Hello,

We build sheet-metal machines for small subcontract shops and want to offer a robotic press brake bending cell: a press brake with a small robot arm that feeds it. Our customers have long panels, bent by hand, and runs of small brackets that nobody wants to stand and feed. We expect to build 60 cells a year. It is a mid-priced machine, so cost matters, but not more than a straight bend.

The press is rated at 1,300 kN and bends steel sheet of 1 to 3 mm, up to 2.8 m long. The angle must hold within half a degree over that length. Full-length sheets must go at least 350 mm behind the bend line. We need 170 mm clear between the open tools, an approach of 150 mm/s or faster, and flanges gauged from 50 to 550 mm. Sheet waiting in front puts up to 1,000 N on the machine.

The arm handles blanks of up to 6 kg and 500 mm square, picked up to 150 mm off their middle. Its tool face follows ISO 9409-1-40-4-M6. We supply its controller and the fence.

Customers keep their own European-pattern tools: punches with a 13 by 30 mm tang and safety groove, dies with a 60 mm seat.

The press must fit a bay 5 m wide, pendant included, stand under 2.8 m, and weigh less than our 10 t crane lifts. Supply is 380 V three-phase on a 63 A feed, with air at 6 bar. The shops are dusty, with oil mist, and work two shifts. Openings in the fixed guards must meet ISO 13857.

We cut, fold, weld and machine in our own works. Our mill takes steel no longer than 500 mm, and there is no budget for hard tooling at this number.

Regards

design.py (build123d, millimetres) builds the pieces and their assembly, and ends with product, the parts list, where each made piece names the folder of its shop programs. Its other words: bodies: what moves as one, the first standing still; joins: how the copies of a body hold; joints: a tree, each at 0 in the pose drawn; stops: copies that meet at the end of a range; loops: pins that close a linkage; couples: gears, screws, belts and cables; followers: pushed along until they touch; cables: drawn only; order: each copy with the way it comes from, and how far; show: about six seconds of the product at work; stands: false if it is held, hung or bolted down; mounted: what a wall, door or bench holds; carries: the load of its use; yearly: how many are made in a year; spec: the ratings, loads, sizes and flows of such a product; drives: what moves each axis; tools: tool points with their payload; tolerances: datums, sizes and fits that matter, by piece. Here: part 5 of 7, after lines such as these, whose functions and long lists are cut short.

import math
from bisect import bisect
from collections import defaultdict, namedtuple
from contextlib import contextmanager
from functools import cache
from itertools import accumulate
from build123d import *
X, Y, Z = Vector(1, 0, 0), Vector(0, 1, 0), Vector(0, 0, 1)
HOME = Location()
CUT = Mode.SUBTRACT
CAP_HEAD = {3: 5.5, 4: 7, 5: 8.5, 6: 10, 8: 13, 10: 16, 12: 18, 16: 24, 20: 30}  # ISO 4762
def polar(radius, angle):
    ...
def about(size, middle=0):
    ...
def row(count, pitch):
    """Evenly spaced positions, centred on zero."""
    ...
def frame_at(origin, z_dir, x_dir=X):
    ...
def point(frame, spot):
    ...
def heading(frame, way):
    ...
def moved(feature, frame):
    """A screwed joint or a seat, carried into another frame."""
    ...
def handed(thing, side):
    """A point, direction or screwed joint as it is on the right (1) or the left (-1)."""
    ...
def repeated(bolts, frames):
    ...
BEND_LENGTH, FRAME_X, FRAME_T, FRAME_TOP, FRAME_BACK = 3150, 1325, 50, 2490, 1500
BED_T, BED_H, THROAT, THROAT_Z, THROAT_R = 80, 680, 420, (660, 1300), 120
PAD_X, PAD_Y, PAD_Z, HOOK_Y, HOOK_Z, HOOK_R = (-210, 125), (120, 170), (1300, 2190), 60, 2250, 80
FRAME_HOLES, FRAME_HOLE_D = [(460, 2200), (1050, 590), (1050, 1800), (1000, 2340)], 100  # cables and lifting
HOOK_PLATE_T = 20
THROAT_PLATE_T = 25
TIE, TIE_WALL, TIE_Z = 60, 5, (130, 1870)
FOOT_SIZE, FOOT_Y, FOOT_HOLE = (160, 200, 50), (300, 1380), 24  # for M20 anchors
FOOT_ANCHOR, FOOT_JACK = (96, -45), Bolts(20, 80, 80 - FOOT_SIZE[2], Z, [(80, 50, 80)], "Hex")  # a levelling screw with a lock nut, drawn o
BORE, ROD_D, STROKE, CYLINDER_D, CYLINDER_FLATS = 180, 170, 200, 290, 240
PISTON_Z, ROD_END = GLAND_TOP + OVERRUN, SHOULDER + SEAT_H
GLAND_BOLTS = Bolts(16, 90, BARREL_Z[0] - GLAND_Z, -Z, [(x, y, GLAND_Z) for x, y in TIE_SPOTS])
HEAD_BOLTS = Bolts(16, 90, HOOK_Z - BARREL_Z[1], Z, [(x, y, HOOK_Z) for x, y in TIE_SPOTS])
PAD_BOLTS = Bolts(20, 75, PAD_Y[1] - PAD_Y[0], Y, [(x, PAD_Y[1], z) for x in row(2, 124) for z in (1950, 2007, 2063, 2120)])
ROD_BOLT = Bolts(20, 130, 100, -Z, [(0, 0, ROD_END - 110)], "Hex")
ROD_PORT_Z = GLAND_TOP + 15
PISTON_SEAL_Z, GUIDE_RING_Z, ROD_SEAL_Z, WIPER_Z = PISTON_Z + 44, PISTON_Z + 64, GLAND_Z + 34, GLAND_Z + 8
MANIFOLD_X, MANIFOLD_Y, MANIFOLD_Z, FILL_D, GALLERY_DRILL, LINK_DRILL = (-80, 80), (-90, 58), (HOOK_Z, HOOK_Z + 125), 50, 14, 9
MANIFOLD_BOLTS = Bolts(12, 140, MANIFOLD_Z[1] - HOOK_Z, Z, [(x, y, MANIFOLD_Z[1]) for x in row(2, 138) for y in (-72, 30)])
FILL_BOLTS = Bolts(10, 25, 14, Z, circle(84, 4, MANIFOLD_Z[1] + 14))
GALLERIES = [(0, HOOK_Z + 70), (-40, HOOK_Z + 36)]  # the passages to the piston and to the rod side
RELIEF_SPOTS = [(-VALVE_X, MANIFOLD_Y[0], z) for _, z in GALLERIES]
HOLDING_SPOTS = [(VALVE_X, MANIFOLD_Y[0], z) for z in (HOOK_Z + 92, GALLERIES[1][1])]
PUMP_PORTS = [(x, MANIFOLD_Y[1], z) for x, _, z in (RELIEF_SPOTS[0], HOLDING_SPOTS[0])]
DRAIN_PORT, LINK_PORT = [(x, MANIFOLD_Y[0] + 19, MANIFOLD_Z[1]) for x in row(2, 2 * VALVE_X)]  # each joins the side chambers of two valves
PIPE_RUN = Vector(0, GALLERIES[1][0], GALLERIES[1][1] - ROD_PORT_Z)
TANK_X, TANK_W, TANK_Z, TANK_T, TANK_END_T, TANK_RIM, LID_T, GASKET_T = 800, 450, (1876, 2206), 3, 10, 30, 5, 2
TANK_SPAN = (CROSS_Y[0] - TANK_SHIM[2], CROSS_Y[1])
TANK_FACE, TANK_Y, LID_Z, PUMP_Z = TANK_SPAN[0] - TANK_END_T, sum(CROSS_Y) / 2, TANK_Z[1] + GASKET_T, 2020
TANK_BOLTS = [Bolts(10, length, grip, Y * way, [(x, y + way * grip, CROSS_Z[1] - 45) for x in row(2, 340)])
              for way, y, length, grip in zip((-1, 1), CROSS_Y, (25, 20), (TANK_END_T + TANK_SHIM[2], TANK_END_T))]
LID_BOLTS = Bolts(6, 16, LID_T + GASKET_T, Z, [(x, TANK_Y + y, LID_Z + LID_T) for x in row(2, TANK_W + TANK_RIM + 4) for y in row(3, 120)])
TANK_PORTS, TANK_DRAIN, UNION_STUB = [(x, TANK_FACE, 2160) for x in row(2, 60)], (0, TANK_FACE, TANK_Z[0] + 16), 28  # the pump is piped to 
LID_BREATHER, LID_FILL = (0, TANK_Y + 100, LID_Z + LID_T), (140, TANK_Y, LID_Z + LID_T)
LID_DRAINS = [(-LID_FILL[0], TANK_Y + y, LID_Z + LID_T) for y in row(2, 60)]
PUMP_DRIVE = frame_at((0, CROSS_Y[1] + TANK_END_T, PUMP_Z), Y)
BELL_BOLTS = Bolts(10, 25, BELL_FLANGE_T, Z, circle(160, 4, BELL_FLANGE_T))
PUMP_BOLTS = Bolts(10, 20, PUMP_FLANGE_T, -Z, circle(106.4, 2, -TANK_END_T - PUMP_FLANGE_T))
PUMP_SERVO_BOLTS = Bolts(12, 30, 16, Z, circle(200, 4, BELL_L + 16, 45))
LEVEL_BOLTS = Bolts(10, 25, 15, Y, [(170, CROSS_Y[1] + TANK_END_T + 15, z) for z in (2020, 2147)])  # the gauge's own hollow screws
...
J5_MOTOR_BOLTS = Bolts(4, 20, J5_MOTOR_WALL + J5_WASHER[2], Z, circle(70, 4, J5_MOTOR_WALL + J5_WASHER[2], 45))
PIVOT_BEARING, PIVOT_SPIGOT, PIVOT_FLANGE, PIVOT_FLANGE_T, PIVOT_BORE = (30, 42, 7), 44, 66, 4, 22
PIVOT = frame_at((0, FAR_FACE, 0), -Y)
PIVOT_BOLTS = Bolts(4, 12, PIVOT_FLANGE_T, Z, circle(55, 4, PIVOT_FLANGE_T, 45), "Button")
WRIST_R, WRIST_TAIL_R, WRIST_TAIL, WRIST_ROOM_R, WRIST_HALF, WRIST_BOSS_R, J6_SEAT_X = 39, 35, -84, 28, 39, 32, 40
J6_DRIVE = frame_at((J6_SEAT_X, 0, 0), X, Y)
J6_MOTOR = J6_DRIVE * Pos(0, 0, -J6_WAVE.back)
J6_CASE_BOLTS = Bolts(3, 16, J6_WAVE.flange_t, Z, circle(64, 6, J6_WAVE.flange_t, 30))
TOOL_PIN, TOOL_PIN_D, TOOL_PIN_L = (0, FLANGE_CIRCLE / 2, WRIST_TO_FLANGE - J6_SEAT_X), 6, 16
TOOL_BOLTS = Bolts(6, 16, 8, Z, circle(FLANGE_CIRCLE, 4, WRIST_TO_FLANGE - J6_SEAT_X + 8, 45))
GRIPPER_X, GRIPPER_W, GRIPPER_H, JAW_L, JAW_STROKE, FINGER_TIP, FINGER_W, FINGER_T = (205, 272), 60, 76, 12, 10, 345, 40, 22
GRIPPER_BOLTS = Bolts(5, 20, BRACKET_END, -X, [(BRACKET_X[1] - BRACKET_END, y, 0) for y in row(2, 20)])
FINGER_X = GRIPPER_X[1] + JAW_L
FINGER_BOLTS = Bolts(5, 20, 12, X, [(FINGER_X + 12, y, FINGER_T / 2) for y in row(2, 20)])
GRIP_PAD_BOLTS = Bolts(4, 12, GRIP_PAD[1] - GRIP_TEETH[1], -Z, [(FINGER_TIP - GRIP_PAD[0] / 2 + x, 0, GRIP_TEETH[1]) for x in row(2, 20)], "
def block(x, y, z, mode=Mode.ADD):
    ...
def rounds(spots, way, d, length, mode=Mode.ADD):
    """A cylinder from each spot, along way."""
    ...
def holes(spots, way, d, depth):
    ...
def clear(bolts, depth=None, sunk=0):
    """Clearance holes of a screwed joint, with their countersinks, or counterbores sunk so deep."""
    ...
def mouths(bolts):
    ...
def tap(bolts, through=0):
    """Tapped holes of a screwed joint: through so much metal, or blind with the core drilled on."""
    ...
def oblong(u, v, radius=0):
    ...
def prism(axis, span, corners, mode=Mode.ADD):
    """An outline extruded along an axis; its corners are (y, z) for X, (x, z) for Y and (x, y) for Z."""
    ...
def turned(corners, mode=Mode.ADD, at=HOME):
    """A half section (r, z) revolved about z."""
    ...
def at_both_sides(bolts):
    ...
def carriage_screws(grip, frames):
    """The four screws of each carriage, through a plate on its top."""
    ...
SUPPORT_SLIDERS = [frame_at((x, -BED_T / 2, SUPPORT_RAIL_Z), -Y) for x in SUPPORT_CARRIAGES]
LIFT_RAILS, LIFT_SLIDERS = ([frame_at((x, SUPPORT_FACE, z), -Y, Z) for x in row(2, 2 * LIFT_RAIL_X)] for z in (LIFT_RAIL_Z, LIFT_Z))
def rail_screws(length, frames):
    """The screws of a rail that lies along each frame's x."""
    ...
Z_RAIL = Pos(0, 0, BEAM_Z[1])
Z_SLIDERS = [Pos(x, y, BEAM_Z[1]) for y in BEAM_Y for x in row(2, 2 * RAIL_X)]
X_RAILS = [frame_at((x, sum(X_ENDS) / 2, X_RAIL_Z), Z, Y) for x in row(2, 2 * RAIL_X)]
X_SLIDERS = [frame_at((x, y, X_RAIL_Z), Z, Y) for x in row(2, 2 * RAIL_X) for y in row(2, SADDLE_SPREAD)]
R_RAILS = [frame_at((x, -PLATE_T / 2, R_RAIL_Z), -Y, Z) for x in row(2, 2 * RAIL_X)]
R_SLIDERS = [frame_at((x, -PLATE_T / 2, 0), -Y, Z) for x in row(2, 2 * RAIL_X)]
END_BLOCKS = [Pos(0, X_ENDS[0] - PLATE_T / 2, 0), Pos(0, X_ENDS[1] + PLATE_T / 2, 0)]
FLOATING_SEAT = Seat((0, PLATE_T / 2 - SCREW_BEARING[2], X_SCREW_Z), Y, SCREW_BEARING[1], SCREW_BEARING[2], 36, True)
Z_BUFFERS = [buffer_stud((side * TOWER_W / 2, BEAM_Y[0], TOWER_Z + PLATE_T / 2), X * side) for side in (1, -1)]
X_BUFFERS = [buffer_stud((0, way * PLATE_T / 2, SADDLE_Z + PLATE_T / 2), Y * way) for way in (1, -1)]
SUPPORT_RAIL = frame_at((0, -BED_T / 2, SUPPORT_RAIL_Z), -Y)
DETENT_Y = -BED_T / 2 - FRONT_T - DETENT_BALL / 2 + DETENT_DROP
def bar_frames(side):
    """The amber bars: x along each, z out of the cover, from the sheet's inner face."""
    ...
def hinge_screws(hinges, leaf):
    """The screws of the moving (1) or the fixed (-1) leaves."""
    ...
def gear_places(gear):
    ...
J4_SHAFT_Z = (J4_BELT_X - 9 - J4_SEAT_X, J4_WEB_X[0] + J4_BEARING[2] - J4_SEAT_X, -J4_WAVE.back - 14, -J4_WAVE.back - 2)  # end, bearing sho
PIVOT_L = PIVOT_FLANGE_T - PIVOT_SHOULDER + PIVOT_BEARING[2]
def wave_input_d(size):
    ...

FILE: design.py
def make_wave_output(size):
    with BuildPart() as output:
        rounds([(0, 0, 2.1)], Z, size.output - 0.04, size.face - 2.1)
        holes([(0, 0, 2)], Z, wave_input_d(size) + 0.2, 4)
        if size.bore:
            holes([(0, 0, 0)], Z, size.bore, size.face)
        tap(size.output_bolts)
    return output.part


def make_wave_input(size, start, hole):
    with BuildPart() as generator:
        rounds([(0, 0, start)], Z, wave_input_d(size), 5.5 - start)
        if hole:
            holes([(0, 0, start)], Z, hole, 5.5 - start)
    return generator.part


def make_pulley(d, hole):
    with BuildPart() as pulley:
        half = BELT_W / 2 + 0.5
        turned([(hole / 2, -half - 1), (d / 2 + 2, -half - 1), (d / 2 + 2, -half), (d / 2, -half), (d / 2, half), (d / 2 + 2, half), (d / 2 + 2, half + 1), (hole / 2, half + 1)])
    return pulley.part


def make_belt(first, second, centres):
    """A closed belt round two pulleys on the x axis."""
    lean = math.degrees(math.acos((first - second) / 2 / centres))
    with BuildPart() as belt:
        for grow, mode in ((BELT_T, Mode.ADD), (0, CUT)):
            a, b = polar(first / 2 + grow, lean), polar(second / 2 + grow, lean)
            with BuildSketch(Plane.XY.offset(-BELT_W / 2)):
                with BuildLine():
                    ThreePointArc(a, (-first / 2 - grow, 0), (a[0], -a[1]))
                    Line((a[0], -a[1]), (centres + b[0], -b[1]))
                    ThreePointArc((centres + b[0], -b[1]), (centres + second / 2 + grow, 0), (centres + b[0], b[1]))
                    Line((centres + b[0], b[1]), a)
                make_face()
            extrude(amount=BELT_W, mode=mode)
    return belt.part


def make_gripper_body():
    with BuildPart() as body:
        prism("X", GRIPPER_X, oblong(about(GRIPPER_W), about(GRIPPER_H), 4))
        block((GRIPPER_X[1], FINGER_X), about(FINGER_W), (-FINGER_T, 0))  # the fixed jaw
        block((GRIPPER_X[1] - 10, GRIPPER_X[1]), about(20.2), (0, FINGER_T + JAW_STROKE - 4), CUT)
        for y in about(GRIPPER_W):
            block((GRIPPER_X[0] + 8, GRIPPER_X[1] - 20), about(6, y), about(12), CUT)  # sensor grooves
        tap(GRIPPER_BOLTS)
        tap(moved(FINGER_BOLTS, Rot(180, 0, 0)))
    return body.part


def make_gripper_jaw():
    with BuildPart() as jaw:
        block((GRIPPER_X[1], FINGER_X), about(FINGER_W), (0, FINGER_T))
        block((GRIPPER_X[1] - 9.9, GRIPPER_X[1]), about(20), (0, FINGER_T - 4))
        tap(FINGER_BOLTS)
    return jaw.part


def make_harness_socket():
    (x, y, z), (depth, width, height) = SOCKET_AT, SOCKET_SIZE
    with BuildPart() as socket:
        prism("X", (x - 3, x), oblong(about(width, y), about(height + 22, z), 3))
        prism("X", (x - depth, x - 3), oblong(about(width, y), about(height, z), 4))
        prism("X", (x, x + 20), oblong(about(width - 18, y), about(height - 18, z), 4))
        clear(SOCKET_BOLTS)
    return socket.part


# ======== Where each copy stands, on which body, and in which order it goes in

PLACES, BODIES, JOINS, SCREWS, BENCHES = defaultdict(list), defaultdict(list), [], {}, [[]]
STANDARDS = {"Cap": "ISO4762", "Button": "ISO7380", "Flat": "ISO10642", "Hex": "ISO4017", "Set": "ISO4026"}
OUT_OF_THE_WAY = 3000
# Cap screws are of class 12.9; on the ram, the backgauge and the arm they go in with thread locker.


def numbers(vector):
    return [round(v, 4) for v in Vector(vector)]


def join(how, first, *others):
    JOINS.extend([first, other, how] for other in others)


class Station:
    """A frame of reference on one body, in which pieces are put in."""

    def __init__(self, frame=HOME, body="frame"):
        self.frame, self.body = frame, body

    def at(self, frame=HOME, body=None):
        return Station(self.frame * frame, body or self.body)

    def spot(self, spot=(0, 0, 0)):
        return numbers(point(self.frame, spot))

    def way(self, way):
        return numbers(heading(self.frame, way))

    def copy(self, name, at=HOME):
        PLACES[name].append(self.frame * at)
        BODIES[self.body].append(f"{name}-{len(PLACES[name])}")
        return BODIES[self.body][-1]

    def step(self, copies, way):
        """way: where they come from, a list of moves from their place outward, or how they are put in on the spot."""
        if isinstance(way, str):
            route = {"in_place": way}
        elif isinstance(way, list):
            route = {"path": [self.way(move) for move in way]}
        else:
            route = {"from": self.way(way), "travel": OUT_OF_THE_WAY}
        BENCHES[-1].append({"put": copies, **route})
        return copies

    def put(self, name, way=Z, at=HOME):
        return self.step([self.copy(name, at)], way)[0]

    def put_all(self, name, way, places):
        return self.step([self.copy(name, at) for at in places], way)

    def screw(self, *joints, way=None):
        for bolts in joints:
            name = f"{bolts.head} screw M{bolts.d}x{bolts.length}"
            SCREWS[name] = bolts
            self.put_all(name, way or bolts.out, [Plane(Vector(p), z_dir=bolts.out).location for p in bolts.spots])

    def clinch(self, sheet, t, *joints, way=None):
        for bolts in joints:
            join("crimp", sheet, *self.put_all(f"Clinch nut M{bolts.d}", way or -bolts.out, [facing(p - bolts.out * t, -bolts.out) for p in mouths(bolts)]))

    @contextmanager
    def group(self, name, way):
        """What is put in within is built aside, and then goes in as one."""
        BENCHES.append([])
        yield self
        steps = BENCHES.pop()
        BENCHES[-1].append({"group": name, "steps": steps})
        self.step(["@" + name], way)


def facing(spot, out):
    return Plane(Vector(spot), z_dir=out).location


def turned_over(side, axis, middle):
    """A flat piece of the right side serves the left side turned over, about Y or Z through its middle."""
    if side > 0:
        return HOME
    return Pos(0, 2 * middle, 0) * Rot(0, 0, 180) if axis == "Z" else Pos(0, 0, 2 * middle) * Rot(0, 180, 0)


FLOOR = Station()
HANDS = [(-1, "Left", "1"), (1, "Right", "2")]
JOINTS, COUPLES, DRIVES, STOPS = [], [], [], []


def joint(name, kind, on, station, axis, spot=(0, 0, 0), **more):
    JOINTS.append({"name": name, "type": kind, "on": on, "moves": station.body, "at": station.spot(spot), "axis": station.way(axis), **more})

def drive(name, by, rated, peak, speed, brake):
    DRIVES.append({"joint": name, "by": list(by), "rated": rated, "peak": peak, "speed": speed, "brake": brake})


def stops(name, low, high):
    """The copies that meet at the two ends of a joint's range."""
    ends = next(j for j in JOINTS if j["name"] == name)["range"]
    STOPS.extend({"joint": name, "at": at, "between": list(pair)} for at, pair in zip(ends, (low, high)))


def upright(side, body="frame"):
    return Station(Pos(side * FRAME_X, 0, 0), body)


def weld_frame():
    bed = FLOOR.put("Bed")
    frames = []
    for side, hand, _ in HANDS:
        here, feet = upright(side), [Pos(side * FRAME_T / 2, y, 0) * Rot(0, 0, 90 - 90 * side) for y in FOOT_Y]
        frames.append(frame := here.put(f"{hand} frame", Y))
        join("weld", frame, bed, here.put("Cylinder pad", -Y, turned_over(side, "Z", sum(PAD_Y) / 2)),
             here.put("Throat plate", Y, Pos(-side * (FRAME_T + THROAT_PLATE_T) / 2, 0, 0)),
             *here.put_all("Hook plate", Y, [Pos(x, 0, 0) for x in row(2, FRAME_T + HOOK_PLATE_T)]), *here.put_all("Foot", X * side, feet))
        here.put_all("Levelling nut", Z, [at * Pos(mouths(FOOT_JACK)[0]) for at in feet])
        here.screw(repeated(FOOT_JACK, feet))
    for tube in (FLOOR.put("Crossmember", Y), *FLOOR.put_all("Rear tie", Y, [Pos(0, 0, z) for z in TIE_Z])):
        join("weld", tube, *frames)


def fit_table():
    ladder, table = FLOOR.at(body="wedge ladder"), FLOOR.at(body="table")
    FLOOR.put("Crowning channel", -Y)
    FLOOR.screw(CHANNEL_BOLTS)
    with ladder.group("ladder", Z):
        join("weld", ladder.put("Wedge ladder"), ladder.put("Ladder lug"))
    pairs = {f"Crowning wedge {grade}": (-x, x) for grade, x in zip(WEDGE_RISES, WEDGES[len(WEDGES) // 2:])}
    for name, places in pairs.items():
        ladder.put_all(name, Z, [Pos(x, 0, CHANNEL_FLOOR) * Rot(0, 180, 0) for x in places])
    with table.group("table", Z):
        table.put("Table")
        for name, places in pairs.items():
            table.put_all(name, -Z, [Pos(x, 0, TABLE_Z[0]) for x in places])
        table.screw(repeated(WEDGE_BOLTS, [Pos(x, 0, 0) for x in WEDGES]))
    with FLOOR.group("crowning drive", X):
        FLOOR.put("Table end")
        by = FLOOR.step([FLOOR.copy("Crowning actuator"), ladder.copy("Actuator rod")], X)
        FLOOR.screw(ACTUATOR_BOLTS)
    FLOOR.put("Table end", -X, Rot(0, 0, 180))
    FLOOR.screw(END_BOLTS, handed(END_BOLTS, -1))
    for x in SEGMENTS:
        table.put("Die holder", Z, Pos(x, 0, 0))
    table.screw(repeated(DIE_HOLDER_BOLTS, [Pos(x, 0, 0) for x in SEGMENTS]))
    joint("crowning", "slide", "frame", ladder, X, (0, 0, CHANNEL_FLOOR), range=[0, CROWN_TRAVEL])
    joint("table lift", "slide", "frame", table, Z, (0, 0, TABLE_Z[0]), range=[0, CROWN_TRAVEL * WEDGE_RISES["A"] / WEDGE_SIZE[0]])
    stops("crowning", ("Wedge ladder-1", "Table end-2"), ("Wedge ladder-1", "Table end-1"))
    drive("crowning", by, 3000, 4000, 5, True)


def fit_cylinder(side, n):
    here, rod = upright(side), upright(side, f"rod {n}")
    with here.group(f"cylinder {n}", -Y):
        barrel = here.put("Cylinder barrel")
        with here.group(f"gland {n}", -Z):
            here.put("Cylinder gland")
            here.put("Rod seal", "opened", Pos(0, 0, ROD_SEAL_Z))
            here.put("Wiper", "opened", Pos(0, 0, WIPER_Z))
            here.put("Gland ring", "opened")
        here.screw(GLAND_BOLTS)
        with here.group(f"piston {n}", Z):
            piston = rod.put("Piston rod")
            rod.put("Piston seal", "opened", Pos(0, 0, PISTON_SEAL_Z))
            for way in (1, -1):
                rod.put("Guide ring half", X * way, Pos(0, 0, GUIDE_RING_Z) * Rot(0, 0, 90 - 90 * way))
        with here.group(f"cap {n}", Z):
            here.put("Cylinder cap")
            here.put("Cap ring", "opened")
        here.screw(HEAD_BOLTS)
        lower = here.put("Pipe fitting", X * side, facing((side * CYLINDER_FLATS / 2, 0, ROD_PORT_Z), X * side))
        here.put("Port plug", X * -side, facing((-side * CYLINDER_FLATS / 2, 0, ROD_PORT_Z), X * -side))
    here.screw(PAD_BOLTS)
    here.put("Manifold ring")
    with here.group(f"manifold {n}", Z):
        here.put("Manifold")
        valve = here.put("Prefill valve")
        here.screw(FILL_BOLTS)
        join("clamp", valve, here.put("Prefill elbow", Z, Rot(0, 0, 45 * side - 45)))
        here.put_all("Relief valve", -Y, [facing(p, -Y) for p in RELIEF_SPOTS])
        here.put_all("Holding valve", -Y, [facing(p, -Y) for p in HOLDING_SPOTS])
        here.put("Hose fitting", Z, Pos(DRAIN_PORT))
        here.put("Counterbalance valve", Z, Pos(LINK_PORT))
        here.put_all("Hose elbow", Y, [frame_at(p, Y, X * way) for p, way in zip(PUMP_PORTS, (-1, 1))])
        here.put_all("Port plug", X * -side, [facing((-side * MANIFOLD_X[1], y, z), X * -side) for y, z in GALLERIES])
        _, upper = (here.put(name, X * side, facing((side * MANIFOLD_X[1], y, z), X * side)) for name, (y, z) in zip(("Pressure sensor", "Pipe fitting"), GALLERIES))
    here.screw(MANIFOLD_BOLTS)
    join("crimp", here.put("Rod pipe", X * side, frame_at((0, 0, ROD_PORT_Z), (X * side).cross(PIPE_RUN), X * side)), lower, upper)  # by their cutting rings
    drive(f"Y{n}", (barrel, piston), 650000, 712000, 200, True)  # full force takes 45 N m of the pump motor; 280 bar open the relief valve; the brake is the holding valves


def fit_pad(guide, name, at, screws, *nipples):
    guide.at(at).put(name, Y)
    guide.at(at).screw(screws)
    for spot, out in nipples:
        guide.put("Grease nipple", out, facing(spot, out))


def fit_ram():
    ram = FLOOR.at(body="rod 1")
    with ram.group("ram", [Z * -20, Y * -OUT_OF_THE_WAY]):
        ram.put("Ram")
        for name in ("Seat cup", "Seat ball"):
            ram.put_all(name, Z, [Pos(x, 0, 0) for x in row(2, 2 * FRAME_X)])
    for side, _, n in HANDS:
        here = upright(side, "rod 1")
        rod = upright(side, f"rod {n}")
        rod.put("Spherical washer", -Y, Pos(ROD_BOLT.spots[0]))
        rod.screw(ROD_BOLT, way=[Z * -(ROD_BOLT.length + 5), Y * -OUT_OF_THE_WAY])
        for k, z in enumerate(GUIDE_Z[::-1]):
            guide = here.at(Pos(0, 0, z) * turned_over(side, "Y", 0))
            way_out = [X * -100, Y * 110, Z * (side * (1100 - z)), Y * OUT_OF_THE_WAY]
            with guide.group(f"guide {n}.{k}", way_out):
                guide.put("Guide block")
                fit_pad(guide, "Guide pad", FRONT_PAD, PAD_SCREWS, NIPPLES[0])
                if z == GUIDE_Z[0]:
                    fit_pad(guide, "Side pad", SIDE_PAD, SIDE_PAD_SCREWS)
            guide.put("Guide shim", way_out[1:])
            with guide.group(f"keeper {n}.{k}", way_out[1:]):
                guide.put("Guide keeper")
                fit_pad(guide, "Guide pad", REAR_PAD, PAD_SCREWS, NIPPLES[1])
            guide.screw(GUIDE_BOLTS, way=[Y * 700, Z * (side * OUT_OF_THE_WAY)])
        fixed, across = upright(side), Pos(0 if side > 0 else -sum(C_PLATE_X), 0, 0)
        fixed.put_all("Spacer 12", X * side, [facing(handed(p, side), X * side) for p in mouths(C_PLATE_BOLTS) + mouths(STEADY_BOLT)])
        fixed.put("C-plate", X * side, across)
        fixed.screw(handed(C_PLATE_BOLTS, side))
        for name, back in (("Steady sleeve", STEADY_WASHER[2] + STEADY_SLEEVE[2]), ("Steady washer", STEADY_WASHER[2])):
            fixed.put(name, X * side, facing(handed(Vector(STEADY_BOLT.spots[0]) - X * back, side), X * side))
        fixed.screw(handed(STEADY_BOLT, side))  # with thread locker
        scale_place, head_place = turned_over(side, "Y", sum(SCALE_Z) / 2), turned_over(side, "Y", HEAD_Z)
        fixed.step([fixed.copy("Linear scale", scale_place), here.copy("Scale head", head_place)], X * side)
        fixed.screw(handed(SCALE_BOLTS, side))
        here.put("Scale link", X * side, turned_over(side, "Y", LINK_Z))
        here.screw(handed(LINK_BOLTS, side))
        here.put("Ball rod", X * side, turned_over(side, "Y", LINK_Z + BALL_ROD_L / 2))
        here.screw(handed(HEAD_SCREW, side), handed(LINK_SCREW, side))
        joint(f"Y{n}", "slide", "frame", upright(side, f"rod {n}"), Z, (0, 0, PISTON_Z), range=[TOOLS_SHUT, STROKE])
        stops(f"Y{n}", ("Punch-4", "Die-1"), (f"Piston rod-{n}", f"Cylinder cap-{n}"))


def fit_tools():
    ram, table = FLOOR.at(body="rod 1"), FLOOR.at(body="table")
    with ram.group("punch holder", [Z * -62, Y * -OUT_OF_THE_WAY]):
        ram.put("Punch holder")
        ram.put("Holder strap", Y)
        ram.screw(STRAP_BOLTS[0])
    ram.screw(STRAP_BOLTS[1])
    for x in SEGMENTS:
        ram.put("Punch", -Y, Pos(x, 0, 0))
    studs = [frame_at((x + STUD_AT[0], CLAMP_FACE, STUD_AT[1]), -Y) for x in CLAMPS]
    ram.put_all("Clamp stud", -Y, [at * Pos(0, 0, LEVER_GRIP) for at in studs])  # set in the holder with thread locker
    ram.put_all("Clamp spring", -Y, [at * Pos(0, 0, CLAMP_FACE - HOLDER_Y[0]) for at in studs])
    ram.put_all("Clamp jaw", -Y, [Pos(x, 0, 0) for x in CLAMPS])
    ram.put_all("Clamp lever", -Y, studs)
    for x in sorted(SEGMENTS, key=abs):
        table.put("Die", X * math.copysign(1, x), Pos(x, 0, 0))
    table.screw(repeated(DIE_SCREWS, [Pos(x, 0, 0) for x in SEGMENTS]))
    for (side, _, n), bracket in zip(HANDS, ("Left guard bracket", "Guard bracket")):
        end = ram.at(Pos(0 if side > 0 else -sum(LASER_X), 0, 0))
        head = end.at(body=f"laser head {n}")
        ram.put_all("Spacer 6", X * side, [facing(handed(p, side), X * side) for p in mouths(GUARD_BOLTS)])
        with ram.group(f"laser guard {n}", X * side):
            ram.put(bracket)
            unit = end.step([end.copy("Laser holder"), head.copy("Laser head")], X * side)
            ram.screw(handed(LASER_BOLTS, side))
        ram.screw(handed(GUARD_BOLTS, side))
        joint(head.body, "slide", ram.body, head, Z, (*LASER_AT, LASER_Z[0]), range=[0, LASER_LIFT], holds_by=unit)
        stops(head.body, unit, unit)


def fit_power_unit(side, n):
    here = Station(Pos(side * TANK_X, 0, 0))
    shaft = here.at(PUMP_DRIVE)
    with here.group(f"power unit {n}", Z):
        here.clinch(shell := here.put("Tank shell"), TANK_T, LID_BOLTS)
        join("weld", shell, here.put("Tank front", -Y), wall := here.put("Tank back", Y))  # sealed fillet welds
        pump = shaft.put("Pump", [Z * -70, Y * -OUT_OF_THE_WAY])
        join("glue", wall, pump)  # flange sealant; each screw through this wall goes in with thread sealant
        shaft.screw(PUMP_BOLTS, way=[Z * -30, Y * -OUT_OF_THE_WAY])
        shaft.put("Bell housing")
        for spot in BELL_BOLTS.spots:
            shaft.screw(BELL_BOLTS._replace(spots=[spot]), way=[Z * 30, Vector(spot[0], spot[1]) * 10])
        coupling = shaft.put("Pump coupling", Z, Pos(0, 0, 16))
        join("clamp", coupling, pump, shaft.put("Pump motor"))
        shaft.screw(PUMP_SERVO_BOLTS)
        here.put_all("Bulkhead union", -Y, [facing(p, -Y) for p in TANK_PORTS])
        here.put_all("Panel nut M18", [Y * 30, Z * OUT_OF_THE_WAY], [facing((x, TANK_SPAN[0], z), -Y) for x, _, z in TANK_PORTS])
        here.put("Port plug", -Y, facing(TANK_DRAIN, -Y))
        here.put("Level gauge", Y)
        here.screw(LEVEL_BOLTS)
        here.put("Tank gasket")
        with here.group(f"tank lid {n}", Z):
            join("weld", here.put("Tank lid"), here.put("Fill pipe", Z, Pos(LID_FILL[0], LID_FILL[1], 0)))
            here.put_all("Hose fitting", Z, [Pos(p) for p in LID_DRAINS])
            here.put_all("Panel nut M18", -Z, [Pos(x, y, LID_Z) for x, y, _ in LID_DRAINS])
            here.put("Breather", Z, Pos(LID_BREATHER))
        here.screw(LID_BOLTS)
    here.put_all("Tank shim", -Z, [facing(p, -Y) for p in mouths(TANK_BOLTS[0])])
    here.screw(TANK_BOLTS[0], way=[Y * -40, Z * OUT_OF_THE_WAY])
    here.screw(TANK_BOLTS[1], way=[Y * 40, Z * -500, Y * OUT_OF_THE_WAY])


def fit_screw_drive(name, fixed, turning, motor, outward):
    """Bearings, housing, lock nut, coupling and motor on a ball screw's end."""
    screw = turning.body
    for z in (0, SCREW_BEARING[2]):
        fixed.step([turning.copy("Thrust bearing inner", Pos(0, 0, z)), fixed.copy("Thrust bearing outer", Pos(0, 0, z))], Z)
    fixed.put("Drive housing")
    fixed.screw(HOUSING_BOLTS, way=outward)
    turning.put("Lock nut", Z, Pos(0, 0, 2 * SCREW_BEARING[2]))
    coupling = turning.put("Screw coupling", Z, Pos(0, 0, COUPLING[1]))
    by = fixed.step([fixed.copy(f"{motor} case", GAUGE_MOTOR), turning.copy(f"{motor} rotor", GAUGE_MOTOR)], Z)
    fixed.screw(moved(GAUGE_SERVO.bolts, GAUGE_MOTOR))
    join("clamp", coupling, name, by[1])
    joint(screw, "hinge", fixed.body, turning, Z)
    return by


def fit_gauge():
    towers = [Station(Pos(side * TOWER_X, 0, 0), f"tower {n}") for side, _, n in HANDS]
    for y in BEAM_Y:
        beam = Station(Pos(0, y, 0))
        with beam.group(f"gauge beam at {y}", Y):
            beam.put("Gauge beam")
            beam.put("Z rail", Z, Z_RAIL)
            beam.screw(rail_screws(Z_RAIL_L, [Z_RAIL]))
            for tower, (side, _, _) in zip(towers, HANDS):
                for x in sorted(row(2, 2 * RAIL_X), key=lambda x: side * x):
                    tower.put("Carriage", X * side, Pos(x, y, BEAM_Z[1]))
            if y == BEAM_Y[0]:
                rack = beam.put("Rack", -Y)
                beam.screw(RACK_BOLTS)
                beam.put_all("Z stop", Z, [HOME, Rot(0, 0, 180)])
                beam.screw(Z_STOP_BOLTS, handed(Z_STOP_BOLTS, -1))
        beam.put_all("Beam shim", Y, [facing(p, bolts.out) for bolts in at_both_sides(BEAM_BOLTS) for p in mouths(bolts)])
        beam.screw(*at_both_sides(BEAM_BOLTS))
    with FLOOR.group("chain tray", Y):
        FLOOR.clinch(FLOOR.put("Chain tray"), SHEET, TRAY_BOLTS)
    FLOOR.screw(TRAY_BOLTS, way=[Y * -80, Z * 500, Y * OUT_OF_THE_WAY])
    for tower, (side, _, n) in zip(towers, HANDS):
        saddle = tower.at(Pos(0, SADDLE_Y, 0), f"saddle {n}")
        slide = saddle.at(Pos(0, 0, R_SLIDE_Z), f"finger {n}")
        pinion, x_screw, r_screw = tower.at(body=f"Z{n} pinion"), tower.at(X_DRIVE, f"X{n} screw"), saddle.at(R_DRIVE, f"R{n} screw")
        with tower.group(f"tower {n}", [Z * 80, Y * OUT_OF_THE_WAY]):
            tower.put("Tower base")
            z_motor = tower.step([tower.copy("Z servo"), pinion.copy("Z servo shaft")], Z)
            tower.screw(Z_MOTOR_BOLTS)
            tower.put_all("X rail", Z, X_RAILS)
            tower.screw(rail_screws(X_RAIL_L, X_RAILS))
            for first in (0, 1):
                saddle.put_all("Carriage", Y, X_SLIDERS[first::2])
            with saddle.group(f"column {n}", Z):
                saddle.put("Saddle")
                saddle.put("Tower column")
                saddle.screw(COLUMN_BOLTS)
                saddle.put_all("R rail", -Y, R_RAILS)
                saddle.screw(rail_screws(R_RAIL_L, R_RAILS))
            saddle.screw(carriage_screws(PLATE_T, X_SLIDERS))
            slide.put_all("Carriage", Z, R_SLIDERS)
            with slide.group(f"slide {n}", -Y):
                slide.put("Finger slide")
                slide.put("Nut arm", Y)
                slide.screw(NUT_ARM_BOLTS)
                slide.put("Finger arm")
                slide.put("Gauge finger")
                slide.screw(FINGER_ARM_BOLTS, GAUGE_FINGER_BOLTS)
            slide.screw(carriage_screws(PLATE_T, R_SLIDERS))
            r_pair = slide.step([slide.copy("R nut", R_NUT), r_screw.copy("R screw")], Z)
            slide.screw(moved(NUT_BOLTS, R_NUT))
            saddle.put("Column top")
            saddle.screw(TOP_PLATE_BOLTS)
            r_motor = fit_screw_drive(r_pair[1], saddle.at(R_DRIVE), r_screw, "Braked servo", [Z * -40, Y * OUT_OF_THE_WAY])
            front = tower.at(END_BLOCKS[0])
            front.put("Front block", [Z * 30, X * OUT_OF_THE_WAY])
            front.screw(END_BLOCK_BOLTS)
            bearing = facing(FLOATING_SEAT.floor, Y)
            front.step([Station(front.frame, x_screw.body).copy("Screw bearing inner", bearing), front.copy("Screw bearing outer", bearing)], [Y * 20, Z * 100, X * OUT_OF_THE_WAY])
            x_pair = saddle.step([saddle.copy("X nut", X_NUT), x_screw.copy("X screw")], Y)
            saddle.screw(moved(NUT_BOLTS, X_NUT))
            rear = tower.at(END_BLOCKS[1])
            rear.put("Rear block", Y)
            rear.screw(END_BLOCK_BOLTS)
            x_motor = fit_screw_drive(x_pair[1], tower.at(X_DRIVE), x_screw, "Gauge servo", [Z * -40, Y * -OUT_OF_THE_WAY])
            buffers = [station.put("Buffer", stud.out, facing(stud.spots[0], stud.out)) for station, stud in zip((front, rear, tower, tower), X_BUFFERS + Z_BUFFERS)]
            for way in (1, -1):
                saddle.put("Column cheek", X * way, Pos(0 if way > 0 else -COLUMN_W - COLUMN_CHEEK_T, 0, 0))
                saddle.screw(handed(CHEEK_TO_COLUMN, way), handed(CHEEK_TO_SADDLE, way))
            saddle.put("Tower cover", Y)
            saddle.screw(TOWER_COVER_BOLTS, handed(TOWER_COVER_BOLTS, -1))
            gear = pinion.put("Pinion", -Z, Pos(0, PINION_Y, RACK_Z[0]))
            join("clamp", gear, z_motor[1])
        tower.screw(carriage_screws(PLATE_T, Z_SLIDERS), way=[Z * 700, Y * OUT_OF_THE_WAY])
        joint(f"Z{n}", "slide", "frame", tower, X * -side, (0, BEAM_Y[0], TOWER_Z), range=[0, Z_TRAVEL])
        joint(f"X{n}", "slide", tower.body, saddle, Y, (0, 0, SADDLE_Z), range=[-X_POSE, X_TRAVEL - X_POSE])
        joint(f"R{n}", "slide", saddle.body, slide, Z, (0, R_SLIDE_FACE, 0), range=[-R_POSE, R_TRAVEL - R_POSE])
        stops(f"Z{n}", (buffers[2 if side > 0 else 3], f"Z stop-{1 if side > 0 else 2}"), ("Buffer-3", "Buffer-8"))
        stops(f"X{n}", (f"Saddle-{n}", buffers[0]), (f"Saddle-{n}", buffers[1]))
        stops(f"R{n}", *[(f"Nut arm-{n}", f"Tower column-{n}")] * 2)
        joint(pinion.body, "hinge", tower.body, pinion, Z, (0, PINION_Y, RACK_Z[0]))
        for follower, axis, ratio, pair in ((pinion, "Z", -side * 360 / (math.pi * PINION_D), [gear, rack]), (x_screw, "X", -360 / SCREW_LEAD, x_pair[::-1]), (r_screw, "R", -360 / SCREW_LEAD, r_pair[::-1])):
            COUPLES.append({"follows": follower.body, "drive": axis + n, "ratio": ratio, "between": pair, "unit": True})
        drive(f"Z{n}", z_motor, 440, 1320, 500, False)
        drive(f"X{n}", x_motor, 1350, 4000, 500, False)
        drive(f"R{n}", r_motor, 1350, 4000, 120, True)


def fit_supports():
    FLOOR.put("Front rail", -Y)
    FLOOR.screw(FRONT_BOLTS)
    join("glue", "Bed-1", FLOOR.put("Bed light", -Y, frame_at((0, -BED_T / 2, FRONT_Z[0] - 6), Y)))  # on its adhesive tape
    FLOOR.put("Support rail", -Y, SUPPORT_RAIL)
    FLOOR.screw(SUPPORT_RAIL_BOLTS)
    reach = RAIL_STOPS.spots[1][0] - CAP_HEAD[10] / 2 - SUPPORT_CARRIAGES[1] - CARRIAGE[0] / 2
    for (side, hand, n), x, other in zip(HANDS, SUPPORTS, SUPPORTS[::-1]):
        support = Station(Pos(x, 0, 0), f"support {n}")
        ball, shelf = support.at(body=f"detent {n}"), support.at(body=f"shelf {n}")
        for place in SUPPORT_SLIDERS[::side]:
            support.put("Carriage", X * side, place)
        with support.group(f"support {n}", -Y):
            support.put("Support plate")
            support.put("Support heel", Y)
            support.put_all("Lift rail", -Y, LIFT_RAILS)
            support.screw(HEEL_BOLTS, rail_screws(LIFT_RAIL_L, LIFT_RAILS))
            shelf.put_all("Carriage", Z, LIFT_SLIDERS)
            jack = support.step([support.copy("Support jack"), shelf.copy("Jack slide")], -Y)
            support.screw(LIFT_JACK_BOLTS)
        support.screw(carriage_screws(SUPPORT_PLATE_T, SUPPORT_SLIDERS))
        _, detent = support.step([support.copy("Detent"), ball.copy("Detent ball")], -Y)
        with shelf.group(shelf.body, -Y):
            web = shelf.put("Support web")
            cheeks = [shelf.put("Support cheek", X * way, Pos(way * (SHROUD_INSIDE + CHEEK_T) / 2, 0, 0)) for way in (-1, 1)]
            join("weld", web, *cheeks)
            join("weld", shelf.put("Support shelf"), *cheeks)
        shelf.screw(carriage_screws(SUPPORT_PLATE_T, LIFT_SLIDERS), LIFT_SLIDE_BOLTS)
        shelf.put("Support shroud", [Z * -3, Y * -OUT_OF_THE_WAY])
        shelf.screw(*SHROUD_BOLTS)
        joint(shelf.body, "slide", support.body, shelf, Z, (0, WEB_Y[1], LIFT_Z), range=[0, SUPPORT_LIFT], holds_by=jack)
        stops(shelf.body, jack, jack)
        joint(ball.body, "slide", support.body, ball, -Y, (0, DETENT_Y, INDEX_Z), range=[0, DETENT_DROP + 0.1])
        joint(support.body, "slide", "frame", support, X, (0, SUPPORT_BACK, SUPPORT_RAIL_Z), range=sorted((side * reach - x, other + side * SUPPORT_PLATE_W - x)),
              after={ball.body: DETENT_DROP + 0.1}, holds_by=[detent, "Front rail-1"])
    FLOOR.screw(RAIL_STOPS)


def fit_hinges(hinges, door, way):
    for at in hinges:
        FLOOR.step([FLOOR.copy("Hinge fixed leaf", at), door.copy("Hinge moving leaf", at)], way)
    FLOOR.screw(hinge_screws(hinges, -1))
    door.screw(hinge_screws(hinges, 1))


def fit_panel_unit(hole, name, d, wall, nut_way):
    hole.put(name)
    hole.put(f"Panel nut M{d}", nut_way, Pos(0, 0, -wall))

def fit_cabinet():
    door = FLOOR.at(body="cabinet door")
    with FLOOR.group("cabinet", X):
        body = FLOOR.put("Cabinet body")
        FLOOR.clinch(body, SHEET, hinge_screws(CABINET_HINGES, -1), way=[X * -20, Y * -100, X * OUT_OF_THE_WAY])
        FLOOR.put("Door keeper", [X * -10, Y * 100, X * OUT_OF_THE_WAY])
        FLOOR.screw(KEEPER_BOLTS)
        join("weld", body, FLOOR.put("Earth stud", [Y * -100, X * OUT_OF_THE_WAY], facing(*EARTH_STUDS["body"])), FLOOR.put("Cabinet end", -Z, Pos(0, 0, CABINET_Z[0] - SHEET)), FLOOR.put("Cabinet end", Z, Pos(0, 0, CABINET_Z[1])))
        for names, z, out in ((("Mains gland", "Arm link socket"), CABINET_Z[0] - SHEET, -Z), (("Vent plug", "Vent plug"), CABINET_Z[1] + SHEET, Z)):
            for name, spot in zip(names, (MAINS_GLAND, LINK_SOCKET)):
                fit_panel_unit(FLOOR.at(frame_at((*spot, z), out)), name, 32, SHEET, [Z * -40, Y * out.Z * 200, X * OUT_OF_THE_WAY])
    FLOOR.put("Earth lug", Y, frame_at(mouths(EARTH_BOLT)[0], EARTH_BOLT.out, Z))
    FLOOR.screw(EARTH_BOLT, way=[X * -30, Y * OUT_OF_THE_WAY])
    join("press", "Right frame-1", *FLOOR.put_all("Cabinet grommet", "opened", [frame_at((FRAME_X - FRAME_T / 2, y, z), X, Y) for y, z in FRAME_HOLES[1:3]]))
    FLOOR.put_all("Frame grommet", "opened", [facing((x - FRAME_T / 2, *FRAME_HOLES[0]), X) for x in row(2, 2 * FRAME_X)])
    FLOOR.put_all("Spacer 8", X, [facing((CABINET_X[0] + SHEET, y, z), X) for _, y, z in PANEL_BOLTS.spots])
    with FLOOR.group("switchgear", X):
        FLOOR.put("Cabinet panel")
        for name, gear in SWITCHGEAR.items():
            FLOOR.put_all(name, X, gear_places(gear))
            FLOOR.screw(repeated(gear_screws(gear), gear_places(gear)))
    FLOOR.screw(PANEL_BOLTS)
    FLOOR.put_all("Braking resistor", Y, RESISTORS)
    FLOOR.screw(repeated(RESISTOR_BOLTS, RESISTORS))
    join("glue", body, FLOOR.put("Door seal", X))  # on its adhesive tape
    with door.group("cabinet door", X):
        door.clinch(leaf := door.put("Cabinet door"), SHEET, hinge_screws(CABINET_HINGES, 1), repeated(FAN_BOLTS, [HOME, OUTLET]))
        join("weld", leaf, door.put("Earth stud", -X, facing(*EARTH_STUDS["door"])))
        door.put("Filter fan", X)
        door.put("Outlet filter", X, OUTLET)
        door.screw(repeated(FAN_BOLTS, [HOME, OUTLET]))
        door.put("Stop label", X, facing((CABINET_X[1], *CABINET_STOP), X))
        for name, spot, label in (("Stop button", CABINET_STOP, 2), ("Mode switch", MODE_SWITCH, 0)):
            fit_panel_unit(door.at(facing((CABINET_X[1] + label, *spot), X)), name, 22, SHEET + label, -Z)
        fit_panel_unit(door.at(facing((CABINET_X[1], *SWITCHGEAR["Isolator"].spots[0]), X)), "Isolator handle", 22, SHEET, -Z)
        barrel = door.at(frame_at((CABINET_X[1], *CABINET_LOCK), X, Z))
        cam = barrel.at(body="cabinet lock")
        lock = [barrel.put("Cabinet lock")]
        barrel.put("Panel nut M22", -Z, Pos(0, 0, -SHEET))
        lock.append(cam.put("Lock cam", -Z))
    fit_hinges(CABINET_HINGES, door, X)
    joint(door.body, "hinge", "frame", door.at(CABINET_HINGES[0]), Z, (0, HINGE_R, 0), range=[0, DOOR_SWING], holds_by="hand")
    joint(cam.body, "hinge", door.body, cam, Z, range=[0, 90], holds_by=lock)
    STOPS.append({"joint": door.body, "at": 0, "between": [leaf, "Door keeper-1"]})


def fit_covers():
    FLOOR.put("Arm flange", -X)
    FLOOR.screw(ARM_FLANGE_BOLTS)
    for side, hand, n in HANDS:
        def hand_screw(*joints):
            FLOOR.screw(*(handed(bolts, side) for bolts in joints))

        with FLOOR.group(f"guard wall {n}", X * side):
            FLOOR.clinch(FLOOR.put(f"{hand} guard wall"), SHEET, handed(WALL_TOP_BOLTS, side), handed(hinge_screws(DOOR_HINGES, -1), side))
        FLOOR.put("Guard roof", Z, turned_over(side, "Y", FRAME_TOP + ROOF_T / 2))
        hand_screw(WALL_BOLTS, ROOF_BOLTS, WALL_TOP_BOLTS)
        FLOOR.put("Wall grommet", "opened", facing(handed(WALL_HOLE, side), Y))
        FLOOR.put_all("Spacer 8", X * side, [facing(handed(p, side), X * side) for p in mouths(POST_BOLTS)])
        with FLOOR.group(f"post {n}", -Y):
            FLOOR.clinch(FLOOR.put(f"{hand} post"), SHEET, handed(INTERLOCK_BOLTS, side), way=[X * -side * 20, Y * OUT_OF_THE_WAY])
            latch = turned_over(side, "Y", sum(INTERLOCK["z"]) / 2)
            switch = FLOOR.put("Door interlock", X * side, latch)
            hand_screw(INTERLOCK_BOLTS)
        hand_screw(POST_BOLTS)
        lower = Station(Pos(side * sum(LOWER_X) / 2, 0, 0))
        with lower.group(f"lower cover {n}", -Y):
            half = (LOWER_X[1] - LOWER_X[0]) / 2
            cover, cheeks = lower.put("Lower cover"), [lower.put("Lower cheek", X * way, Pos(x, 0, 0)) for way, x in ((-1, -half), (1, half - SHEET))]
            join("weld", cover, *cheeks)
            for cheek, joints in zip(cheeks[::side], ([UPPER_SIDE_BOLT], CHEEK_BOLTS)):
                FLOOR.clinch(cheek, SHEET, *(handed(bolts, side) for bolts in joints), way=[joints[0].out * (-20 * side), Y * OUT_OF_THE_WAY])
        FLOOR.put(f"{hand} post cap", -Y)
        hand_screw(*CHEEK_BOLTS)
        with FLOOR.group(f"upper cover {n}", -Y):
            cover = FLOOR.put(f"{hand} upper cover")
            for at in bar_frames(side):
                bar = Station(at)
                join("glue", cover, bar.put("Amber lens", -Z))
                bar.put("Amber board", -Z, Pos(0, 0, -LENS_T - BOARD_T))
                bar.screw(BOARD_BOLTS)
        hand_screw(UPPER_BOLTS, POST_CAP_BOLTS)
        with FLOOR.group(f"fascia bracket {n}", -Y):
            FLOOR.clinch(FLOOR.put("Fascia bracket", Z, turned_over(side, "Z", BRACKET_Y)), SHEET, handed(FASCIA_FOOT_BOLT, side))
        FLOOR.screw(handed(UPPER_SIDE_BOLT, side), way=[X * -side * 100, Y * -OUT_OF_THE_WAY])
        FLOOR.put(f"{hand} hood", X * side)
        hand_screw(HOOD_BOLTS)
        door = FLOOR.at(body=f"guard door {n}")
        hinges = DOOR_HINGES if side > 0 else [Rot(0, 180, 0) * Pos(0, 0, -2 * at.position.Z) * at for at in DOOR_HINGES]
        with door.group(door.body, X * side):
            door.clinch(door.put(f"{hand} door"), SHEET, handed(hinge_screws(DOOR_HINGES, 1), side))
            striker = door.put("Door striker", Y, latch)
            door.screw(handed(STRIKER_BOLTS, side))
        fit_hinges(hinges, door, X * side)
        joint(door.body, "hinge", "frame", door.at(hinges[0]), Z, (0, HINGE_R, 0), range=[0, DOOR_SWING], holds_by="hand")  # shut, the switch's magnet holds it
        STOPS.append({"joint": door.body, "at": 0, "between": [striker, switch]})
    with FLOOR.group("fascia", -Y):
        join("glue", FLOOR.put("Fascia"), FLOOR.put("Ram light", -Z, Pos(0, (FASCIA_FOOT[0] + COVER_BACK) / 2 + 2, FASCIA_FOOT[1])))  # on its adhesive tape
    FLOOR.screw(FASCIA_BOLTS, handed(FASCIA_BOLTS, -1))
    FLOOR.screw(FASCIA_FOOT_BOLT, handed(FASCIA_FOOT_BOLT, -1), way=[Z * -40, Y * -OUT_OF_THE_WAY])
    FLOOR.put_all("Rear panel", Y, [Pos(x, 0, 0) for x in REAR_PANELS])
    FLOOR.screw(*(repeated(bolts, [Pos(x, 0, 0) for x in REAR_PANELS]) for bolts in REAR_BOLTS))


ARM_NODES = [Vector(ARM_FACE, ARM_WALL_Y, ARM_HIGH), Vector(ARM_OUT_X, ARM_WALL_Y, ARM_HIGH), Vector(ARM_OUT_X, ARM_FRONT_Y, ARM_HIGH), Vector(ARM_OUT_X, ARM_FRONT_Y, ARM_LOW),
             Vector(COLUMN_AT[0], ARM_FRONT_Y, ARM_LOW), Vector(*COLUMN_AT, ARM_LOW), Vector(*COLUMN_AT, PENDANT_Z[1])]
ARM_RUNS = {"Wall tube": (50, SOCKET_L[1] - 2), "Swing tube": (SOCKET_L[1] - 2, SOCKET_L[0]), "Drop tube": (SOCKET_L[0], SOCKET_L[0]), "Cross tube": (SOCKET_L[0], SOCKET_L[0]),
            "Front tube": (SOCKET_L[0], SOCKET_L[0]), "Column tube": (SOCKET_L[1] + 2, -PENDANT_WALL - 40)}  # how far each tube stops short of its two nodes
TUBE_LENGTHS = {name: (b - a).length - sum(gaps) for (name, gaps), a, b in zip(ARM_RUNS.items(), ARM_NODES, ARM_NODES[1:])}
PENDANT_FRAME = Pos(*COLUMN_AT, 0) * Rot(0, 0, PENDANT_TURN)


def fit_pendant():
    ways = [(b - a).normalized() for a, b in zip(ARM_NODES, ARM_NODES[1:])]
    swing, pendant = FLOOR.at(body="pendant arm"), Station(PENDANT_FRAME, "pendant")

    def tube(station, k, up):
        name = list(ARM_RUNS)[k]
        return station.put(name, ways[k], frame_at(ARM_NODES[k] + ways[k] * ARM_RUNS[name][0], up, ways[k]))

    first = tube(FLOOR, 0, Z)
    with swing.group("pendant arm", -X):
        fixed, moving = FLOOR.step([FLOOR.copy("Knuckle fork", Pos(ARM_NODES[1])), swing.copy("Knuckle tongue", frame_at(ARM_NODES[1], Z, ways[1]))], -X)
        second = tube(swing, 1, Z)
        corner = swing.put("Arm elbow", ways[1], frame_at(ARM_NODES[2], Z, Y))
        join("clamp", second, moving, corner)
        for k, up, along, down in ((2, X, X, Z), (3, Z, -X, -Y)):
            link = tube(swing, k, up)
            join("clamp", link, corner, corner := swing.put("Arm elbow", ways[k], frame_at(ARM_NODES[k + 1], -down, along)))
        link = tube(swing, 4, Z)
        top = frame_at(ARM_NODES[5], Z, Y)
        head, sleeve = swing.step([swing.copy("Swivel elbow", top), FLOOR.at(body="pendant").copy("Swivel sleeve", Pos(ARM_NODES[5]) * Rot(0, 0, PENDANT_TURN))], -Y)
        join("clamp", link, corner, head)
        column = tube(FLOOR.at(body="pendant"), 5, heading(PENDANT_FRAME, X))
    join("clamp", first, "Arm flange-1", fixed)
    with pendant.group("pendant", -Z):
        housing = pendant.put("Pendant housing")
        join("weld", housing, pendant.put("Pendant back", Y), *pendant.put_all("Pendant bar", X, [Pos(0, y, z) for y, z in PENDANT_PORTS]))
        coupling = pendant.put("Pendant coupling", X)
        pendant.screw(COUPLING_BOLTS)
        pendant.put("Stop label", -Y, facing(BUTTONS[0], -Y))
        for name, spot, label in zip(("Stop button", "Jog wheel"), BUTTONS, (2, 0)):
            fit_panel_unit(pendant.at(frame_at(spot, -Y) * Pos(0, 0, label)), name, 22, PENDANT_WALL + label, [Z * -45, X * OUT_OF_THE_WAY])
        join("clamp", housing, pendant.put("Touch panel", -Y))
        pendant.put("Pendant handle", -Y)
        for side, hand, _ in HANDS:
            pendant.put(f"{hand} pendant cheek", X * side)
            pendant.screw(handed(PENDANT_BOLTS, side), handed(HANDLE_BOLT, side))
    join("clamp", column, sleeve, coupling)
    joint("pendant arm", "hinge", "frame", swing, Z, ARM_NODES[1], range=[-45, 0], holds_by=[fixed, moving])  # its stops keep the pendant inside the bay
    joint("pendant", "hinge", "pendant arm", pendant, Z, (0, 0, ARM_LOW - SOCKET_L[1]), range=[-45, 15], holds_by=[head, sleeve])


PEDAL_FRAME = Pos(*PEDAL_AT, 0) * Rot(0, 0, PEDAL_TURN)


def fit_pedal():
    pedal = Station(PEDAL_FRAME, "pedal stand")
    joint(pedal.body, "slide", "frame", Station(Pos(*PEDAL_AT, 0), pedal.body), -X, range=[0, 800], loose=True)
    with pedal.group("pedal stand", -Y):
        join("weld", pedal.put("Pedal stand"), pedal.put("Pedal hood", -Y))
        pedal.put("Pedal grommet", "opened", PEDAL_OUTLET)
        pedal.put("Foot switch", -Y)
        pedal.screw(PEDAL_BOLTS)


BASE = Station(Pos(*ARM_STAND, 0) * Rot(0, 0, ARM_HEADING))
TURRET = BASE.at(Rot(0, 0, POSE["J1"]), "turret")
UPPER = TURRET.at(Pos(SHOULDER_X, 0, SHOULDER_Z) * Rot(0, POSE["J2"], 0), "upper arm")
ELBOW = UPPER.at(Pos(0, 0, UPPER_ARM) * Rot(0, POSE["J3"], 0), "elbow")
FORE = ELBOW.at(Pos(FOREARM, 0, ELBOW_OFFSET) * Rot(POSE["J4"], 0, 0), "forearm")
WRIST = FORE.at(Rot(0, POSE["J5"], 0), "wrist")
HAND = WRIST.at(Rot(POSE["J6"], 0, 0), "hand")


def arm_axis(name, on, link, axis):
    joint(name, "hinge", on.body, link, axis, range=[limit - POSE[name] for limit in LIMITS[name]])


def fit_reducer(name, size_name, size, housing, link):
    """A cycloidal reducer: its case on the housing."""
    rotor = housing.at(body=f"{name} rotor")
    _, output, gear = housing.step([housing.copy(f"{size_name} reducer case"), link.copy(f"{size_name} reducer output"), rotor.copy(f"{size_name} reducer input")], Z)
    housing.screw(size.case_bolts)
    return output, gear


def fit_main_motor(name, housing, output, gear, ratio, *rating, way=-Z):
    rotor = housing.at(body=f"{name} rotor")
    stator, shaft, *_ = housing.step([housing.copy("Main stator"), rotor.copy("Main rotor"), housing.copy("Main brake"), housing.copy("Main encoder")], way)
    housing.screw(MOTOR_BOLTS)
    join("press", gear, shaft)  # keyed and drawn on by a screw, the gear goes in and out with its motor
    joint(rotor.body, "hinge", housing.body, rotor, Z)
    COUPLES.append({"follows": rotor.body, "drive": name, "ratio": ratio, "between": [gear, output], "unit": True})
    drive(name, (stator, shaft), *rating, True)


def fit_wave(name, housing, link, way, input_body):
    turning = housing.at(body=input_body)
    _, output, generator = housing.step([housing.copy(f"{name} wave case"), link.copy(f"{name} wave output"), turning.copy(f"{name} wave input")], way)
    joint(input_body, "hinge", housing.body, turning, Z)
    COUPLES.append({"follows": input_body, "drive": name, "ratio": -WAVE_RATIO, "between": [generator, output], "unit": True})
    return turning, generator


def belt_frame(first, second, axis):
    return frame_at(first, axis, (Vector(second) - Vector(first)).normalized())


J4_PULLEYS = (Vector(J4_BELT_X, 0, ELBOW_OFFSET), Vector(J4_BELT_X, *J4_MOTOR_AT[1:]))
J5_PULLEYS = (Vector(0, J5_BELT_Y, 0), Vector(J5_MOTOR_X, J5_BELT_Y, 0))


def fit_belt(name, housing, pulleys, centres, axis):
    belt = housing.put(f"{name} belt", "wound", belt_frame(*centres, axis))  # an endless belt, looped on before its motor is set
    joint(f"{name} rotor", "hinge", housing.body, housing.at(body=f"{name} rotor"), axis, centres[1])
    COUPLES.append({"follows": f"{name} rotor", "drive": f"{name} input", "between": pulleys, "belt": belt})


def fit_arm():
    with BASE.group("arm", Z):
        BASE.put("Arm base")
        with BASE.group("connector plate", -X):
            BASE.put("Connector plate")
            BASE.put("Harness socket", -X)
            BASE.put("Base hatch", -X)
            BASE.screw(SOCKET_BOLTS, HATCH_BOLTS)
            BASE.put_all("Base socket", -X, [facing(p, -X) for p in BASE_PORTS + HATCH_PORTS])
        BASE.screw(PLATE_BOLTS)
        with TURRET.group("turret", Z):
            TURRET.put("Turret")
            first = fit_reducer("J1", "Large", BIG, TURRET.at(J1_DRIVE), BASE.at(J1_DRIVE))
            second = fit_reducer("J2", "Large", BIG, TURRET.at(J2_DRIVE), UPPER.at(SIDE_DRIVE))
            fit_main_motor("J1", TURRET.at(J1_DRIVE), *first, -121, 412, 1029, 200, way=[Z * -102, X * -OUT_OF_THE_WAY])
            fit_main_motor("J2", TURRET.at(J2_DRIVE), *second, 126, 412, 1029, 190)
            TURRET.put("Deck cover")
            TURRET.screw(DECK_COVER_BOLTS)
        BASE.screw(moved(BIG.output_bolts, J1_DRIVE))
        with UPPER.group("upper arm", -Y):
            join("press", UPPER.put("Upper arm"), *UPPER.put_all("Core plug", Y, [facing((x, ARM_NEAR - PLUG_T, z), Y) for x, z in PLUGS]))
            UPPER.put("Conduit guide", -Y)
            UPPER.put("Arm stop", Y)
            UPPER.put("Shoulder dog", Y, Rot(0, J2_DOG_AT, 0))
            UPPER.screw(GUIDE_SCREWS, ARM_STOP_BOLTS, moved(J2_DOG_BOLTS, Rot(0, J2_DOG_AT, 0)))
        UPPER.screw(moved(BIG.output_bolts, SIDE_DRIVE))
        with ELBOW.group("elbow", Y):
            ELBOW.put("Elbow housing")
            ELBOW.put("Neck grommet", "opened", facing((NECK_PORT[0], NECK_Y[0], NECK_PORT[1]), Y))
            third = fit_reducer("J3", "Small", SMALL, ELBOW.at(SIDE_DRIVE), UPPER.at(TOP_DRIVE))
            fit_main_motor("J3", ELBOW.at(SIDE_DRIVE), *third, -108, 245, 612, 200)
            axis, motor = ELBOW.at(J4_DRIVE), ELBOW.at(J4_MOTOR)
            with axis.group("J4 gear", Z):
                turning, generator = fit_wave("J4", axis, FORE.at(J4_OUTPUT), Z, "J4 input")
                shaft = turning.put("J4 shaft", -Z)
            axis.screw(J4_CASE_BOLTS)
            bearing = Pos(0, 0, J4_SHAFT_Z[1] - J4_BEARING[2])
            axis.step([turning.copy("J4 bearing inner", bearing), axis.copy("J4 bearing outer", bearing)], -Z)
            turning.put("J4 spacer", -Z, Pos(0, 0, J4_SHAFT_Z[1] - J4_BEARING[2] - J4_SPACER[2]))
            large = turning.put("J4 pulley", -Z, Pos(0, 0, J4_BELT_X - J4_SEAT_X))
            join("glue", shaft, generator, large)  # with retaining compound
            with motor.group("J4 motor", -Z):
                rotor = motor.at(body="J4 rotor")
                by = motor.step([motor.copy("J4 servo case"), rotor.copy("J4 servo rotor")], Z)
                small = rotor.put("J4 motor pulley", Z, Pos(0, 0, J4_BELT_X - J4_MOTOR_AT[0]))
                join("clamp", small, by[1])
            motor.put_all("J4 motor washer", -Z, [Pos(p) for p in J4_MOTOR_BOLTS.spots])
            motor.screw(J4_MOTOR_BOLTS)
            fit_belt("J4", ELBOW, [small, large], J4_PULLEYS, X)
            drive("J4", by, 57, 137, 280, True)
            ELBOW.put("Barrel cap", -X, J4_CAP)
            ELBOW.screw(moved(CAP_BOLTS, J4_CAP))
            join("press", "Barrel cap-1", ELBOW.put("Cap bung", -X, J4_CAP))  # at the bottom of the cap's hole, it keeps fingers off the belt
        UPPER.screw(moved(SMALL.output_bolts, TOP_DRIVE))
        with FORE.group("forearm", X):
            join("glue", FORE.put("Forearm"), FORE.put("J4 sleeve", -X, J4_OUTPUT))  # with retaining compound
        FORE.screw(moved(J4_WAVE.output_bolts, J4_OUTPUT))
        motor = FORE.at(J5_MOTOR)
        rotor = motor.at(body="J5 rotor")
        by = motor.step([motor.copy("J5 servo case"), rotor.copy("J5 servo rotor")], -Z)
        motor.put_all("J5 motor washer", Z, [Pos(x, y, J5_MOTOR_WALL) for x, y, _ in J5_MOTOR_BOLTS.spots])
        motor.screw(J5_MOTOR_BOLTS)
        WRIST.put("Wrist housing", X)
        turning, generator = fit_wave("J5", FORE.at(J5_DRIVE), WRIST.at(J5_DRIVE), -Z, "J5 input")
        FORE.screw(moved(J5_CASE_BOLTS, J5_DRIVE))
        WRIST.screw(moved(J5_WAVE.output_bolts, J5_DRIVE))
        bearing = facing((0, -WRIST_HALF, 0), Y)
        WRIST.step([FORE.copy("Pivot bearing inner", bearing), WRIST.copy("Pivot bearing outer", bearing)], -Y)
        FORE.put("Wrist pivot", -Y, PIVOT)
        FORE.screw(moved(PIVOT_BOLTS, PIVOT))
        FORE.put("Pivot grommet", "opened", PIVOT * Pos(0, 0, PIVOT_FLANGE_T - PIVOT_L))
        large = FORE.at(body="J5 input").put("J5 pulley", Y, facing(J5_PULLEYS[0], Y))
        small = FORE.at(body="J5 rotor").put("J5 motor pulley", Y, facing(J5_PULLEYS[1], Y))
        join("clamp", large, generator)
        join("clamp", small, by[1])
        fit_belt("J5", FORE, [small, large], J5_PULLEYS, Y)
        drive("J5", by, 44, 96, 280, True)  # enough for 6 kg whose middle lies 300 beyond the fingers
        FORE.put("Belt cover", Y)
        FORE.put("Cable cover", -Y)
        FORE.screw(NEAR_COVER_BOLTS, FAR_COVER_BOLTS)
        with WRIST.group("J6 drive", X):
            turning, generator = fit_wave("J6", WRIST.at(J6_DRIVE), HAND.at(J6_DRIVE), Z, "J6 rotor")
            motor = WRIST.at(J6_MOTOR)
            by = motor.step([motor.copy("J6 servo case"), motor.at(body="J6 rotor").copy("J6 servo rotor")], -Z)
            motor.screw(HAND_SERVO.bolts)
            join("press", generator, by[1])  # two set screws on the shaft's flats
        WRIST.screw(moved(J6_CASE_BOLTS, J6_DRIVE))
        drive("J6", by, 10, 30, 450, True)
        HAND.put("Tool flange", X, J6_DRIVE)
        HAND.screw(moved(J6_WAVE.output_bolts, J6_DRIVE))
        join("press", "Tool flange-1", HAND.put("Tool pin", X, J6_DRIVE * Pos(TOOL_PIN) * Pos(0, 0, -TOOL_PIN_L / 2)))
        jaw = HAND.at(body="jaw")
        with HAND.group("gripper", X):
            HAND.put("Gripper bracket")
            by = HAND.step([HAND.copy("Gripper body"), jaw.copy("Gripper jaw")], X)
            HAND.screw(GRIPPER_BOLTS, way=[X * -22, Y * OUT_OF_THE_WAY])
            for k, station in enumerate((jaw, HAND.at(Rot(180, 0, 0)))):
                with station.group(f"finger {k + 1} of the gripper", X):
                    station.put("Gripper finger")
                    station.put("Grip pad", -Z)
                    station.screw(GRIP_PAD_BOLTS)
                station.screw(FINGER_BOLTS)
        for spot in moved(TOOL_BOLTS, J6_DRIVE).spots:
            HAND.screw(moved(TOOL_BOLTS, J6_DRIVE)._replace(spots=[spot]), way=[X * 22, Y * math.copysign(OUT_OF_THE_WAY, spot.Y)])
        joint("grip", "slide", "hand", jaw, Z, (FINGER_X, 0, 0), range=[0, JAW_STROKE])
        drive("grip", by, 1600, 1600, 100, False)
    for name, on, link, axis in (("J1", BASE, TURRET, Z), ("J2", TURRET, UPPER, Y), ("J3", UPPER, ELBOW, Y), ("J4", ELBOW, FORE, X), ("J5", FORE, WRIST, Y), ("J6", WRIST, HAND, X)):
        arm_axis(name, on, link, axis)
    # The encoders are mastered with J1 to J3 against these stops, and with a level on the wrist's machined faces and the flange's pin.
    for name, pair in (("J1", ("Turret-1", "Arm base-1")), ("J2", ("Shoulder dog-1", "Turret-1")), ("J3", ("Elbow housing-1", "Arm stop-1"))):
        stops(name, pair, pair)


weld_frame()
fit_table()
for hand_side, _, number in HANDS:
    fit_cylinder(hand_side, number)
fit_ram()
fit_tools()
for hand_side, _, number in HANDS:
    fit_power_unit(hand_side, number)
fit_supports()
fit_gauge()
fit_cabinet()
fit_covers()
fit_pendant()
fit_pedal()
fit_arm()


# ======== Cables and hoses

CABLES, HOSE, CHAIN, LEAD, PALE, EARTH = [], "black rubber", "black plastic", "#4a4a50 rubber", "#b4b4be rubber", "#8cb41e rubber"


def cable(d, finish, *legs):
    """legs: a station and corners in its frame. Each corner becomes a bend of a little over three diameters' radius."""
    bodies, spots = zip(*[(station.body, point(station.frame, p)) for station, *corners in legs for p in corners])
    runs = [b - a for a, b in zip(spots, spots[1:])]
    marks = [(bodies[0], spots[0], runs[0])]
    for body, spot, arrive, leave in zip(bodies[1:], spots[1:], runs, runs[1:]):
        back = min(3.2 * d * math.tan(math.radians(arrive.get_angle(leave)) / 2) + 1, 0.48 * arrive.length, 0.48 * leave.length)
        marks += [(body, spot - arrive.normalized() * back, arrive), (body, spot + leave.normalized() * back, leave)]
    marks.append((bodies[-1], spots[-1], runs[-1]))
    CABLES.append({"d": d, "finish": finish, "through": [[body, numbers(spot), numbers(way.normalized())] for body, spot, way in marks]})


def on_side(side, *corners):
    return [handed(p, side) for p in corners]


def terminal(name, k=0, level=1, across=0):
    """A point on the upper (1) or the lower (-1) row of terminals of a unit in the cabinet."""
    gear = SWITCHGEAR[name]
    y, z = gear.spots[k]
    return PANEL_X[1] + gear.depth, y + across, z + level * 0.3 * gear.height


WIRE_X, TRUNK_X, OVER_RAM = 1596, 1250, RAM_Z[1] + STROKE + 16
LANES = {hole: iter(CABLE_LANES) for hole in FRAME_HOLES}
WAYS = iter(row(24, 16))
